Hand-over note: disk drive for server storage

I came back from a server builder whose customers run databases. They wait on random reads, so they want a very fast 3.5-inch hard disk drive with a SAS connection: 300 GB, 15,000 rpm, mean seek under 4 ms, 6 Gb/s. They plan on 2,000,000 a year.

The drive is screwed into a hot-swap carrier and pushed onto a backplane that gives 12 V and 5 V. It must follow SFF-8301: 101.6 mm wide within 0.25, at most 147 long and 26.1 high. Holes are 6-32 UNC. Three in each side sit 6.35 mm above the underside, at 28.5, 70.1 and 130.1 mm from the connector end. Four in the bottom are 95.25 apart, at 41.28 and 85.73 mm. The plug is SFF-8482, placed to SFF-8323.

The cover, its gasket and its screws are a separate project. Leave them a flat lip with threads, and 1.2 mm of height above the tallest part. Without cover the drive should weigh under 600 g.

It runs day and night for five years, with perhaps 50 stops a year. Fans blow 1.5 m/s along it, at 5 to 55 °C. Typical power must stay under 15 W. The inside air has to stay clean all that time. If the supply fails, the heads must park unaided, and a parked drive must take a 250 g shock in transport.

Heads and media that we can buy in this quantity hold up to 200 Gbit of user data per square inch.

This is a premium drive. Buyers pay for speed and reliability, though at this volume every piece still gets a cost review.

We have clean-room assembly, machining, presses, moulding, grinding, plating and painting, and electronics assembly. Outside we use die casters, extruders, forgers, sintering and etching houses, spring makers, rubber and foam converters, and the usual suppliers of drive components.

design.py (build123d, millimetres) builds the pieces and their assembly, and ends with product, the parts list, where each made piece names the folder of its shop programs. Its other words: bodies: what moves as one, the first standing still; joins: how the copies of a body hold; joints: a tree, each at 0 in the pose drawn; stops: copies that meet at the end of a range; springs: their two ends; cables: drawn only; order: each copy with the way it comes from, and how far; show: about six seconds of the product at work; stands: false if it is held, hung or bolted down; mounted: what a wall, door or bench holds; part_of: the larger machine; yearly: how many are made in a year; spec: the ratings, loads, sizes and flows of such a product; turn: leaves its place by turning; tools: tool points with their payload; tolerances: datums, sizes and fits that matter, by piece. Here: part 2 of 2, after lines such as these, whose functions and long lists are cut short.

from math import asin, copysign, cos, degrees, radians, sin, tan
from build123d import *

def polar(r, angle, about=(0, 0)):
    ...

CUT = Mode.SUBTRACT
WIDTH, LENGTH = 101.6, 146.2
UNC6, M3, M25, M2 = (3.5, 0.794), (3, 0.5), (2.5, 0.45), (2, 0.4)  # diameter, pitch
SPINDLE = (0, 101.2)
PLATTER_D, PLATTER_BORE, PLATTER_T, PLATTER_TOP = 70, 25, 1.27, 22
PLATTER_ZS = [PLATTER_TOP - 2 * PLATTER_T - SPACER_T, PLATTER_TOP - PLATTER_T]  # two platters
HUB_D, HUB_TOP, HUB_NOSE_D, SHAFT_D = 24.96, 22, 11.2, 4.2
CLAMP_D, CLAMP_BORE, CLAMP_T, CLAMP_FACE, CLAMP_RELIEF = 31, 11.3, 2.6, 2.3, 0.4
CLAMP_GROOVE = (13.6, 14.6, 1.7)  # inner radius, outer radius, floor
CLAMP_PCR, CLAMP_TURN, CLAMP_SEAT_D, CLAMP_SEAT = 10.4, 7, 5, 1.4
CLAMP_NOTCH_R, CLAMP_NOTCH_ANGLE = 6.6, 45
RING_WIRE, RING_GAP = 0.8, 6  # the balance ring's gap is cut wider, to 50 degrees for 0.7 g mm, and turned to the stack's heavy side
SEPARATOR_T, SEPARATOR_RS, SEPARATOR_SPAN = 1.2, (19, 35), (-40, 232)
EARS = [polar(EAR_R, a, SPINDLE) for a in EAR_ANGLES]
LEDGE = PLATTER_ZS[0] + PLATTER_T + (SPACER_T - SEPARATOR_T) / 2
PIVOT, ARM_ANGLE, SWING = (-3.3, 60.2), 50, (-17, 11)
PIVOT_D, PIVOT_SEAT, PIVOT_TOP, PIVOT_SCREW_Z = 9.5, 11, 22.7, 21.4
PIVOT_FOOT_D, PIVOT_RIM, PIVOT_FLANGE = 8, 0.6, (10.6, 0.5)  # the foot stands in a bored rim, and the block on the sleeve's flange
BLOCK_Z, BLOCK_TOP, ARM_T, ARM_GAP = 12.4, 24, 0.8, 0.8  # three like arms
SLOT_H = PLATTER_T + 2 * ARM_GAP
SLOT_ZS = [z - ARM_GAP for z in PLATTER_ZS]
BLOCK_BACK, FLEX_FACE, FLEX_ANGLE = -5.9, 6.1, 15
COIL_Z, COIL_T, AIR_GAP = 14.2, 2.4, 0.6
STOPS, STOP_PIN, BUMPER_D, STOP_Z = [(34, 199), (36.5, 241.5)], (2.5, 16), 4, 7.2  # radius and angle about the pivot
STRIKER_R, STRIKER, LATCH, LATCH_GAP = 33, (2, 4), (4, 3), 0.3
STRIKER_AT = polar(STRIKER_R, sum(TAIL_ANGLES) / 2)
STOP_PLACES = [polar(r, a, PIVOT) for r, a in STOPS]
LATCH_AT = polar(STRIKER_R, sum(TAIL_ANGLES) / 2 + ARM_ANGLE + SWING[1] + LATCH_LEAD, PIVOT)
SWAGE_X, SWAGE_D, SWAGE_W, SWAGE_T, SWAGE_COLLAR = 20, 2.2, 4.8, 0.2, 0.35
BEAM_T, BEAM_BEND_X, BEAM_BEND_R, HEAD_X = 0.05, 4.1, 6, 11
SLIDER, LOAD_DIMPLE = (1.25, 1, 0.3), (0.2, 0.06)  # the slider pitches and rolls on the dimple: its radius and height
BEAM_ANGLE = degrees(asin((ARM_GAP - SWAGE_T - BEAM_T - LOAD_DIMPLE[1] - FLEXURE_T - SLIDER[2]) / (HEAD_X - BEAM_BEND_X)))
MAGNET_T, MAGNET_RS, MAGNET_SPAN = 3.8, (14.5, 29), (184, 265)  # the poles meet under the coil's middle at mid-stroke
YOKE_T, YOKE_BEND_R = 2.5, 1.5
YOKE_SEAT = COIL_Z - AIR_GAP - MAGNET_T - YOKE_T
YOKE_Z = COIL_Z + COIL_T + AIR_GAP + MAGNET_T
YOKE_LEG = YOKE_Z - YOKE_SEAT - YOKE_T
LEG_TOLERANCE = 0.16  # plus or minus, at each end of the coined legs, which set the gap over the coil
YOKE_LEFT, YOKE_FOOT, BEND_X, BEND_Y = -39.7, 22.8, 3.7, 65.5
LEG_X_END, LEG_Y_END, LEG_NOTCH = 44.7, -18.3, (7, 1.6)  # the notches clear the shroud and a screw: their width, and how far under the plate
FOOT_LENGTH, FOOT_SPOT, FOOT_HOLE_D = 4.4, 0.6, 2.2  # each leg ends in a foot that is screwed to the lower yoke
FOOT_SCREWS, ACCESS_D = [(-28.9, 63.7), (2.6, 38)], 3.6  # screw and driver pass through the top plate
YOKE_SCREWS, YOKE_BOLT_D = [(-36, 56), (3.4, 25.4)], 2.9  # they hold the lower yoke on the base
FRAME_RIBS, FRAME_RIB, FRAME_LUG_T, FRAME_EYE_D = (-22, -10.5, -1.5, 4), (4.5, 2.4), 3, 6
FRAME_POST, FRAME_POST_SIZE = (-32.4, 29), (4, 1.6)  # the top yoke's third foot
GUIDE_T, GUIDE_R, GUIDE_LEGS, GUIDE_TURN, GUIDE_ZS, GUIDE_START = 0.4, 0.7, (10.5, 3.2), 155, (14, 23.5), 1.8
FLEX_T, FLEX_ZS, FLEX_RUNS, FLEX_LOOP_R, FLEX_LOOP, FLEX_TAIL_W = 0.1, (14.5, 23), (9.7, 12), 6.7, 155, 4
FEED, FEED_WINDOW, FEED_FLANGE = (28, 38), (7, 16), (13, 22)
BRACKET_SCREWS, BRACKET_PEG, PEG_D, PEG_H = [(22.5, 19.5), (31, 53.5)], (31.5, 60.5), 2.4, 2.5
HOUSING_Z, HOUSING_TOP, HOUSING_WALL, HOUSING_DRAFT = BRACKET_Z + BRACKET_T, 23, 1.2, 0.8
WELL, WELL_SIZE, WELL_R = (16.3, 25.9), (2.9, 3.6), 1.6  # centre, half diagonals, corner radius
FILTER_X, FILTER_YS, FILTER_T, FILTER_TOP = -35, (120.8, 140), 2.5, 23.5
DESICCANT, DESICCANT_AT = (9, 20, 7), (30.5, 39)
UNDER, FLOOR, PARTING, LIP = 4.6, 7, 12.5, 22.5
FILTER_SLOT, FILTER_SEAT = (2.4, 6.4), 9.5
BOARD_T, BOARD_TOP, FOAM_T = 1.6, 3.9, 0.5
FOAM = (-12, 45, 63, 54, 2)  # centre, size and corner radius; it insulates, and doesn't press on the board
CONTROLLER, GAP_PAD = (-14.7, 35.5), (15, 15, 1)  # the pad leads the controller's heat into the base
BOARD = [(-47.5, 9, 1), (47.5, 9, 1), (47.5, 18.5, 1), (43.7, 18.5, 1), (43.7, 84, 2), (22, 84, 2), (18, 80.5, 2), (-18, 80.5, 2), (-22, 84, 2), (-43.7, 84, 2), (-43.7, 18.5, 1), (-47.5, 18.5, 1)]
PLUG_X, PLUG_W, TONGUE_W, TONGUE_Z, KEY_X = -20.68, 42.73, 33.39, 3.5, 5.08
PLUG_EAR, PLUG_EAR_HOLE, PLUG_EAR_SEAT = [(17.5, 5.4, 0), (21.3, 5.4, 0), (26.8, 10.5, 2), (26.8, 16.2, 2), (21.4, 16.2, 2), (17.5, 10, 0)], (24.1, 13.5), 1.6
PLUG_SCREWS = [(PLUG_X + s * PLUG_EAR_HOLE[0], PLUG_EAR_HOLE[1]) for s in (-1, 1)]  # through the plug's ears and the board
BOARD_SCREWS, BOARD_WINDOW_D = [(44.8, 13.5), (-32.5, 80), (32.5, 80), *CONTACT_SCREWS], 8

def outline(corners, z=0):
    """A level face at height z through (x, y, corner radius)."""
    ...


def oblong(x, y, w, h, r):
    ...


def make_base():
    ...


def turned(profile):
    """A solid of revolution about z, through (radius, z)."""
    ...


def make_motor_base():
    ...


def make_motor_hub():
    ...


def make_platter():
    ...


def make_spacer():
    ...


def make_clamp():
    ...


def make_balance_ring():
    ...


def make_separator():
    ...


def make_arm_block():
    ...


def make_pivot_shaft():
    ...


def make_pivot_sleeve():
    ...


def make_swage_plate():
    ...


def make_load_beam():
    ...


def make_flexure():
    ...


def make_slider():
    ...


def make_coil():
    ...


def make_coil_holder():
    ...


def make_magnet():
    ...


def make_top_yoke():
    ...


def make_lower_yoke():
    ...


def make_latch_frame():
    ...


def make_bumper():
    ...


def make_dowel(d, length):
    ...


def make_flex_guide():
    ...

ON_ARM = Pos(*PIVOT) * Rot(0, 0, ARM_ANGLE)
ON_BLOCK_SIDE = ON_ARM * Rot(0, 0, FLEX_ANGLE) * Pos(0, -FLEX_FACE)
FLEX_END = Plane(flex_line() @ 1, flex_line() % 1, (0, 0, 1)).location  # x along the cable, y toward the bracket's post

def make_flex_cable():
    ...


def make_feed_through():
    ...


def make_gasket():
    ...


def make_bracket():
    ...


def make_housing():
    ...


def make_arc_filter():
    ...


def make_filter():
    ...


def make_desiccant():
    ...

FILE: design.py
def make_board():
    """Drawn with its parts up; it hangs under the base turned over, so its x is the drive's -x."""
    with BuildPart() as board:
        extrude(outline(BOARD), BOARD_T)
        for places, d in ((PLUG_SCREWS + BOARD_SCREWS, 2.2), (YOKE_SCREWS, BOARD_WINDOW_D)):
            with Locations(*[(-x, y) for x, y in places]):
                Hole(d / 2)
    return board.part

def make_foam():
    with BuildPart() as foam:
        with BuildSketch():
            add(outline(oblong(*FOAM)))
            with Locations(*YOKE_SCREWS):
                Circle(BOARD_WINDOW_D / 2, mode=CUT)
            with Locations(CONTROLLER):
                RectangleRounded(GAP_PAD[0] + 4, GAP_PAD[1] + 4, 2, mode=CUT)
        extrude(amount=FOAM_T)
    return foam.part


def make_gap_pad():
    with BuildPart() as pad:
        Box(*GAP_PAD, align=(Align.CENTER, Align.CENTER, Align.MAX))
    return pad.part


def make_plug():
    with BuildPart() as plug:
        face = BOARD_TOP - BOARD_T
        extrude(outline(oblong(0, 7.2, PLUG_W, 3.6, 0.3), 0.6), 5.8)  # body
        extrude(outline(oblong(0, 2.9, TONGUE_W, 5, 0), TONGUE_Z - 0.62), 1.24)  # tongue
        extrude(outline(oblong(KEY_X, 2.9, 5.4, 5, 0), TONGUE_Z), 1.8)  # key with the second port
        for s in (-1, 1):
            extrude(outline([(s * 18.6, 5.4, 0), (s * 18.6, 1.5, 0), (s * 20.1, 0, 0), (s * PLUG_W / 2, 0, 0), (s * PLUG_W / 2, 5.4, 0)], 1.5), 4)  # guide with its lead-in
            extrude(outline([(s * x, y, r) for x, y, r in PLUG_EAR], 0.6), face - 0.6)
            with Locations(Plane((s * PLUG_EAR_HOLE[0], PLUG_EAR_HOLE[1], 0), z_dir=(0, 0, -1))):
                CounterBoreHole(1.1, 1.9, PLUG_EAR_SEAT, face)
        extrude(outline(oblong(0, 10.7, TONGUE_W, 3.4, 0), face), -0.3)  # solder tails, on both faces of the board
        extrude(outline(oblong(KEY_X, 10.7, 5.4, 3.4, 0), BOARD_TOP), 0.3)
    return plug.part


def make_screw(thread, length, head_d, head_h):
    """Wafer head with a star socket."""
    with BuildPart() as screw:
        add(turned([(0, -length), (thread[0] / 2 - 0.25, -length), (thread[0] / 2, 0.25 - length), (thread[0] / 2, 0), (head_d / 2, 0), (head_d / 2, head_h - 0.25), (head_d / 2 - 0.25, head_h), (0, head_h)]))
        with BuildSketch(Plane.XY.offset(head_h)):
            Circle(head_d * 0.27)
            with PolarLocations(head_d * 0.29, 6):
                Circle(head_d * 0.105, mode=CUT)
        extrude(amount=-0.8 * head_h, mode=CUT)
    return screw.part


# Screws: thread, length, diameter and height of the head
SCREWS = {"Clamp screw": (M2, 4, 4.3, 1), "Short screw": (M2, 5, 4, 1.3), "Housing screw": (M2, 6, 3.6, 1.3), "Yoke screw": (M25, 6, 4.6, 1.5), "Foot screw": (M2, 4, 3.4, 1.3), "Pivot screw": (M25, 14, 4.3, 1.3)}

STAND = Plane.XZ.location
AXIS, BACK = [0, -1, 0], [0, 1, 0]


def at(place, z=0):
    return STAND * Pos(*place, z)


def point(x, y, z):
    return [x, -z, y]


ARM = STAND * ON_ARM
FLIP = Rot(0, 180, 0)
HEADS = [ARM * Pos(SWAGE_X, 0, z + lift) * Rot(turn, 0, 0) for z in SLOT_ZS for lift, turn in ((0, 180), (SLOT_H, 0))]
UNDER_BLADE = Pos(BEAM_BEND_X, 0, -SWAGE_T - BEAM_T / 2) * Rot(0, BEAM_ANGLE, 0) * Pos(-BEAM_BEND_X, 0, -BEAM_T / 2)

if __name__ == "__main__":
    screw = {name: make_screw(*sizes) for name, sizes in SCREWS.items()}
    platter, magnet, bumper, stop_pin = make_platter(), make_magnet(), make_bumper(), make_dowel(*STOP_PIN)
    swage_plate, load_beam, flexure, slider = make_swage_plate(), make_load_beam(), make_flexure(), make_slider()
    assembly = Compound(children=[
        STAND * make_base(),  # Base-1
        at(SPINDLE) * make_motor_base(),  # Motor base-1
        at(SPINDLE) * Rot(0, 0, CLAMP_TURN) * make_motor_hub(),  # Motor hub-1
        *[at(SPINDLE, z) * platter for z in PLATTER_ZS],  # Platter
        at(SPINDLE, PLATTER_ZS[0] + PLATTER_T) * make_spacer(),  # Spacer ring-1
        at(SPINDLE, PLATTER_TOP) * Rot(0, 0, CLAMP_TURN) * make_clamp(),  # Disk clamp-1
        *[at(polar(CLAMP_PCR, CLAMP_TURN + 60 * k, SPINDLE), PLATTER_TOP + CLAMP_SEAT) * screw["Clamp screw"] for k in range(6)],  # Clamp screw
        at(SPINDLE, PLATTER_TOP + CLAMP_GROOVE[2] + RING_WIRE / 2) * Rot(0, 0, 180 + CLAMP_TURN + CLAMP_NOTCH_ANGLE) * make_balance_ring(),  # Balance ring-1
        at(SPINDLE, LEDGE) * make_separator(),  # Separator plate-1
        *[at(p, LEDGE + SEPARATOR_T) * screw["Short screw"] for p in EARS],  # Short screw
        at((0, 0), YOKE_SEAT) * make_lower_yoke(),  # Lower yoke-1
        *[at(p, YOKE_SEAT + YOKE_T) * screw["Yoke screw"] for p in YOKE_SCREWS],  # Yoke screw
        *[at(PIVOT, z) * magnet for z in (YOKE_SEAT + YOKE_T, YOKE_Z - MAGNET_T)],  # Magnet
        at(LATCH_AT, YOKE_SEAT + YOKE_T) * make_dowel(*LATCH),  # Latch magnet-1
        *[at(p, STOP_Z) * stop_pin for p in STOP_PLACES],  # Stop pin
        at((0, 0), YOKE_SEAT + YOKE_T) * make_latch_frame(),  # Latch frame-1
        *[at(p, YOKE_SEAT + YOKE_T + FRAME_LUG_T) * bumper for p in STOP_PLACES],  # Stop bumper
        at((0, 0), YOKE_Z) * make_top_yoke(),  # Top yoke-1
        *[at(p, YOKE_SEAT + 2 * YOKE_T - FOOT_SPOT) * screw["Foot screw"] for p in FOOT_SCREWS],  # Foot screw
        at(PIVOT) * make_pivot_shaft(),  # Pivot shaft-1
        at(PIVOT) * make_pivot_sleeve(),  # Pivot sleeve-1
        at(PIVOT, PIVOT_SCREW_Z) * screw["Pivot screw"],  # Pivot screw-1
        ARM * make_arm_block(),  # Arm block-1
        ARM * make_coil(),  # Voice coil-1
        ARM * make_coil_holder(),  # Coil holder-1
        ARM * Pos(*STRIKER_AT, YOKE_SEAT + YOKE_T + LATCH[1] + LATCH_GAP) * make_dowel(*STRIKER),  # Latch striker-1
        *[place * swage_plate for place in HEADS],  # Swage plate
        *[place * Pos(0, 0, -SWAGE_T) * load_beam for place in HEADS],  # Load beam
        *[place * UNDER_BLADE * flexure for place in HEADS],  # Flexure
        *[place * Pos(HEAD_X, 0, SLIDER[2] - ARM_GAP) * slider for place in HEADS],  # Head slider
        STAND * ON_BLOCK_SIDE * make_flex_guide(),  # Flex guide-1
        STAND * make_flex_cable(),  # Flex cable-1
        at(FEED, FLOOR) * make_gasket(),  # Connector gasket-1
        at(FEED) * make_feed_through(),  # Feed-through-1
        STAND * make_bracket(),  # Flex bracket-1
        *[at(p, HOUSING_Z) * screw["Short screw"] for p in BRACKET_SCREWS],  # Short screw
        STAND * make_housing(),  # Filter housing-1
        at(WELL, HOUSING_Z + HOUSING_WALL) * screw["Housing screw"],  # Housing screw-1
        at(DESICCANT_AT, HOUSING_TOP - HOUSING_WALL) * make_desiccant(),  # Desiccant-1
        at(SPINDLE, HOUSING_Z + HOUSING_WALL) * make_arc_filter(),  # Curved filter-1
        at((FILTER_X - FILTER_T / 2, sum(FILTER_YS) / 2), (FILTER_SEAT + FILTER_TOP) / 2) * Plane.YZ.location * make_filter(),  # Channel filter-1
        at((0, 0), UNDER - FOAM_T) * make_foam(),  # Foam sheet-1
        at(CONTROLLER, UNDER) * make_gap_pad(),  # Thermal pad-1
        at((0, 0), BOARD_TOP) * FLIP * make_board(),  # Circuit board-1
        at((PLUG_X, 0)) * make_plug(),  # SAS plug-1
        *[at(p, BOARD_TOP - BOARD_T) * FLIP * screw["Short screw"] for p in BOARD_SCREWS],  # Short screw
        *[at(p, PLUG_EAR_SEAT) * FLIP * screw["Housing screw"] for p in PLUG_SCREWS],  # Housing screw
    ])


def copies(name, first, last):
    return [f"{name}-{k}" for k in range(first, last + 1)]


def one_by_one(*names, way=AXIS, travel=30):
    return [{"put": n if isinstance(n, list) else [n], "from": way, "travel": travel} for n in names]


def made(name, material, finish, **more):
    return {name: {"folder": name.lower().replace(" ", "_"), "material": material, "finish": finish, **more}}


def bought(name, sold_as, material, finish, grams, **more):
    return {name: {"bought": sold_as, "material": material, "finish": finish, "grams": grams, **more}}


def thread_of(thread, start, end, male):
    return {"male": male, "d": thread[0], "pitch": thread[1], "from": start, "to": end}


def lead(d, finish, *points):
    """A fine wire that rides on the head stack, through points of the arm."""
    path = [(ARM * Pos(p)).position for p in points]
    ways = [(b - a).normalized() for a, b in zip(path[:1] + path, path[1:] + path[-1:])]
    return {"d": d, "finish": finish, "through": [["head stack", list(p), list(way)] for p, way in zip(path, ways)]}


def on_flex(x, z):
    return (Rot(0, 0, FLEX_ANGLE) * Pos(x, -FLEX_FACE - GUIDE_T - FLEX_T, z)).position


COIL_LEADS = [lead(0.25, "copper", (-10.8, y, COIL_Z), (-9, y - 2, z), (BLOCK_BACK - 1, -7, z), on_flex(-7.8, z), on_flex(x, z), on_flex(x, FLEX_ZS[0] + 0.5))
              for x, y, z in ((-5, -1, COIL_Z - 1.2), (-6, -2, COIL_Z - 0.7))]  # under the fork and round the block's corner
HEAD_LEADS = [lead(0.15, "gold", (SWAGE_X + HEAD_X, -SLIDER[1] / 2, z + 0.63 * way), (29.5, -1.4, z + 0.55 * way), (25.5, -2.4, z + 0.3 * way), (23, -2.9, z), (15, -4, z), (10, -4, z), (7.6, -4.4, z), (6.2, -7, z), on_flex(GUIDE_START - 0.5, z))
              for slot in SLOT_ZS for z, way in ((slot, 1), (slot + SLOT_H, -1))]
MOTOR = "spindle motor 12 V 6 W 15000 rpm, three-phase, fluid bearing"
CARTRIDGE = "flanged pivot cartridge 9.5 with two preloaded ball bearings"
FILTER = "disk drive recirculation filter, electret between two scrims with a welded rim"
HUB_THREADS = [thread_of(M2, [*polar(CLAMP_PCR, 60 * k), HUB_TOP], [*polar(CLAMP_PCR, 60 * k), HUB_TOP - 4.5], False) for k in range(6)]
YOKE_FACES = [[*FRAME_POST, 0], [YOKE_LEFT + 2, BEND_Y - 2, -YOKE_LEG], [BEND_X - 2, LEG_X_END - 2, -YOKE_LEG]]  # the top yoke's underside and its two soles
ALONG_ARM = [cos(radians(ARM_ANGLE)), 0, sin(radians(ARM_ANGLE))]

product = {
    "name": "3.5-inch 15K SAS hard disk drive",
    "yearly": 2000000,
    "part_of": "server",
    "stands": False,
    "mounted": ["Base-1"],
    "pieces": {
        **made("Base", "aluminium A380", "#38383a paint"),
        **made("Spacer ring", "aluminium 6061-T6", "aluminium"),
        **made("Disk clamp", "aluminium 7075-T6", "nickel"),
        **made("Balance ring", "stainless spring steel 301", "stainless steel", flexible=True),
        **made("Separator plate", "aluminium 5052-H32", "aluminium"),
        **made("Lower yoke", "steel DC01", "nickel"),
        **made("Top yoke", "steel DC01", "nickel"),
        **made("Latch frame", "PBT-GF30", "black plastic"),
        **made("Stop bumper", "rubber FKM", "black rubber"),
        **made("Arm block", "aluminium 6061-T6", "nickel"),
        **made("Coil holder", "PPS-GF40", "black plastic"),
        **made("Swage plate", "stainless steel 304", "stainless steel"),
        **made("Load beam", "stainless spring steel 301", "stainless steel", flexible=True),
        **made("Flexure", "stainless spring steel 301", "stainless steel", flexible=True),
        **made("Flex guide", "aluminium 5052-H32", "aluminium"),
        **made("Connector gasket", "foam", "black foam"),
        **made("Flex bracket", "PBT-GF30", "black plastic"),
        **made("Filter housing", "PC", "#323336 plastic"),
        **made("Foam sheet", "foam", "dark grey foam"),
        **made("Circuit board", "FR4", "green"),
        **bought("Motor base", MOTOR, "steel", "nickel", 45),
        **bought("Motor hub", MOTOR, "stainless steel", "stainless steel", 35, threads=HUB_THREADS),
        **bought("Platter", "magnetic platter 70 x 25 x 1.27", "aluminium", "polished nickel", 11.6),
        **bought("Magnet", "neodymium sector magnet N48H, two poles a face, 3.8 thick", "neodymium", "nickel", 12.6),
        **bought("Pivot shaft", CARTRIDGE, "stainless steel", "stainless steel", 1.8),
        **bought("Pivot sleeve", CARTRIDGE, "stainless steel", "stainless steel", 3.2),
        **bought("Voice coil", "voice coil 12 V, 120 turns of bonded copper-clad aluminium wire, 4.6 ohm", "aluminium", "copper", 1),
        **bought("Head slider", "read-write head on a pico slider", "ceramic", "dark grey", 0.002),
        **bought("Flex cable", "polyimide flex cable with preamplifier", "polyimide", "#a8580f plastic", 0.6, flexible=True),
        **bought("Feed-through", "sealed feed-through connector, 20 spring contacts", "PBT", "black plastic", 1.6),
        **bought("Desiccant", "silica gel and carbon pack", "silica gel", "white", 1.2),
        **bought("Curved filter", f"{FILTER}, 22 x 10 x 1.5", "electret felt", "white felt", 0.06),
        **bought("Channel filter", f"{FILTER}, 19 x 14 x 2.5", "electret felt", "white felt", 0.1),
        **bought("Thermal pad", "thermal gap pad 15 x 15 x 1, 3 W/mK", "silicone", "grey rubber", 0.6),
        **bought("SAS plug", "SAS plug SFF-8482, 29 contacts, with screw ears", "LCP", "black plastic", 2.8),
        **bought("Stop pin", "hardened dowel pin ISO 8734, 2.5 m6 x 16", "bearing steel 100Cr6", "blackened steel", 0.61),
        "Latch magnet": {"bought": "MAGNET 4x3"},
        "Latch striker": {"bought": "ISO2338 2x4"},
        **{name: {"bought": f"star-drive wafer screw M{t[0]} x {length}", "material": "stainless steel", "finish": "stainless steel", "threads": [thread_of(t, [0, 0, 0], [0, 0, -length], True)]}
           for name, (t, length, *_) in SCREWS.items()},
    },
    "bodies": {
        "frame": ["Base-1"],
        "disk stack": ["Motor hub-1", "Platter-1", "Platter-2", "Spacer ring-1", "Disk clamp-1", "Balance ring-1", *copies("Clamp screw", 1, 6)],
        "head stack": ["Arm block-1", "Pivot sleeve-1", "Voice coil-1", "Coil holder-1", "Latch striker-1", "Flex guide-1",
                       *copies("Swage plate", 1, 4), *copies("Load beam", 1, 4), *copies("Flexure", 1, 4), *copies("Head slider", 1, 4)],
    },
    "joins": [
        ["Motor base-1", "Base-1", "glue"],
        ["Magnet-1", "Lower yoke-1", "glue"], ["Magnet-2", "Top yoke-1", "glue"], ["Latch magnet-1", "Latch frame-1", "glue"],
        ["Latch frame-1", "Lower yoke-1", "glue"],
        ["Balance ring-1", "Disk clamp-1", "clamp"],  # it springs out against the wall of its groove
        *[[f"Stop pin-{k}", other, "press"] for k in (1, 2) for other in ("Top yoke-1", f"Stop bumper-{k}")],
        ["Pivot sleeve-1", "Arm block-1", "glue"], ["Flex guide-1", "Arm block-1", "glue"],
        ["Coil holder-1", "Arm block-1", "overmould"], ["Coil holder-1", "Voice coil-1", "overmould"], ["Latch striker-1", "Coil holder-1", "glue"],
        *[[f"Swage plate-{k}", "Arm block-1", "crimp"] for k in range(1, 5)],  # ball-swaged
        *[[f"Load beam-{k}", f"{other}-{k}", "weld"] for k in range(1, 5) for other in ("Swage plate", "Flexure")],  # laser spots
        *[[f"Head slider-{k}", f"Flexure-{k}", "glue"] for k in range(1, 5)],  # on the tongue
        ["Flex cable-1", "Feed-through-1", "solder"], ["Flex cable-1", "Flex bracket-1", "glue"],
        ["Desiccant-1", "Filter housing-1", "glue"],
        ["Curved filter-1", "Filter housing-1", "press"], ["Channel filter-1", "Base-1", "press"],  # soft pads, wedged in tapering slots
        ["SAS plug-1", "Circuit board-1", "solder"],
        ["Foam sheet-1", "Base-1", "glue"], ["Thermal pad-1", "Base-1", "glue"],  # self-adhesive
    ],
    "joints": [
        {"name": "spindle", "type": "hinge", "on": "frame", "moves": "disk stack", "at": point(*SPINDLE, 18), "axis": AXIS},
        # the coil drives the arm and holds it on its track; if the supply fails, the spindle's back voltage drives it to the inner stop, where the latch magnet holds it
        {"name": "seek", "type": "hinge", "on": "frame", "moves": "head stack", "at": point(*PIVOT, 17), "axis": AXIS, "range": list(SWING)},
    ],
    "stops": [{"joint": "seek", "at": end, "between": ["Coil holder-1", f"Stop bumper-{k}"]} for k, end in enumerate(SWING, 1)],
    # the flex cable is bonded to the guide and the bracket, and bends as a loop that barely biases the arm
    "springs": [{"copy": "Flex cable-1", "from": ["frame", list((STAND * FLEX_END * Pos(0, 0, 19)).position)], "to": ["head stack", list((STAND * ON_BLOCK_SIDE * Pos(0, -GUIDE_T, 19)).position)]}],
    "cables": COIL_LEADS + HEAD_LEADS,
    "order": [
        {"put": ["Base-1"]},
        *one_by_one(["Motor base-1", "Motor hub-1"], way=BACK),
        *one_by_one("Platter-1", "Spacer ring-1", "Separator plate-1", "Platter-2", "Disk clamp-1", copies("Clamp screw", 1, 6), copies("Short screw", 1, 4)),
        *one_by_one("Balance ring-1"),  # after the stack has been spun and its unbalance measured
        {"group": "lower magnet", "steps": [{"put": ["Lower yoke-1"]}, *one_by_one("Magnet-1", "Latch frame-1", "Latch magnet-1")]},
        *one_by_one("@lower magnet", copies("Yoke screw", 1, 2)),
        *[{"group": f"head {k}", "steps": [{"put": [f"Swage plate-{k}"]}, *one_by_one(f"Load beam-{k}", f"Flexure-{k}", f"Head slider-{k}", way=AXIS if k % 2 else BACK)]} for k in range(1, 5)],
        {"group": "head stack", "steps": [
            {"put": ["Arm block-1"]}, *one_by_one("Voice coil-1", "Coil holder-1", "Latch striker-1", "Flex guide-1"),  # the holder is moulded in place
            *[{"put": [f"@head {k}"], "path": [[0, -0.5 if k % 2 else 0.5, 0], [12 * v for v in ALONG_ARM]]} for k in range(1, 5)],
            *one_by_one(["Pivot shaft-1", "Pivot sleeve-1"], way=BACK)]},
        {"put": ["@head stack"], "turn": {"at": point(*PIVOT, 17), "axis": AXIS, "angle": -32}, "path": [[0, -PIVOT_RIM - 0.05, 0], [1.5, 0, -2.5], [0, -30, 0]]},
        *one_by_one("Pivot screw-1", "Connector gasket-1"),
        {"group": "flex", "steps": [{"put": ["Feed-through-1"]}, *one_by_one("Flex cable-1", "Flex bracket-1")]},
        *one_by_one("@flex", copies("Short screw", 5, 6)),
        # the stop pins are pressed in and washed outside the clean room, and lead the top yoke down onto the lower
        {"group": "top magnet", "steps": [{"put": ["Top yoke-1"]}, *one_by_one(copies("Stop pin", 1, 2), copies("Stop bumper", 1, 2), "Magnet-2", way=BACK)]},
        {"group": "filter", "steps": [{"put": ["Filter housing-1"]}, *one_by_one("Desiccant-1", way=BACK), *one_by_one("Curved filter-1")]},
        *one_by_one("@top magnet", copies("Foot screw", 1, 2), "@filter", "Housing screw-1", "Channel filter-1"),
        {"group": "board", "steps": [{"put": ["Circuit board-1"]}, *one_by_one("SAS plug-1", way=[0, 0, -1])]},
        *one_by_one("Foam sheet-1", "Thermal pad-1", "@board", copies("Housing screw", 2, 3), copies("Short screw", 7, 12), way=BACK),
    ],
    "show": [
        {"move": {"spindle": 360, "seek": SWING[1]}, "seconds": 1},
        *[{"move": {"spindle": 720 * k, "seek": track}, "seconds": 0.8, "steady": True} for k, track in enumerate((SWING[0], 5, -10, 9, -14, 0), 1)],
    ],
    "tolerances": {"Top yoke": {"features": [{"at": p, "place": LEG_TOLERANCE} for p in YOKE_FACES]}},
    "spec": {
        "size": [WIDTH, PLATTER_TOP + CLAMP_T, LENGTH], "volts": 12, "watts": 12.92,  # part of this comes from the plug's 5 V
        "mates": [["Base-1", "drive 3.5"]],
        "swap": {"pull": [0, 0, 1], "grip": "Base-1", "tools": True},  # the host's carrier comes out by hand, and four 6-32 screws free the drive from it
        "air": {"in": [0, 0, 1], "watts": 12.92, "rise": 10, "m_s": 1.5},
    },
}
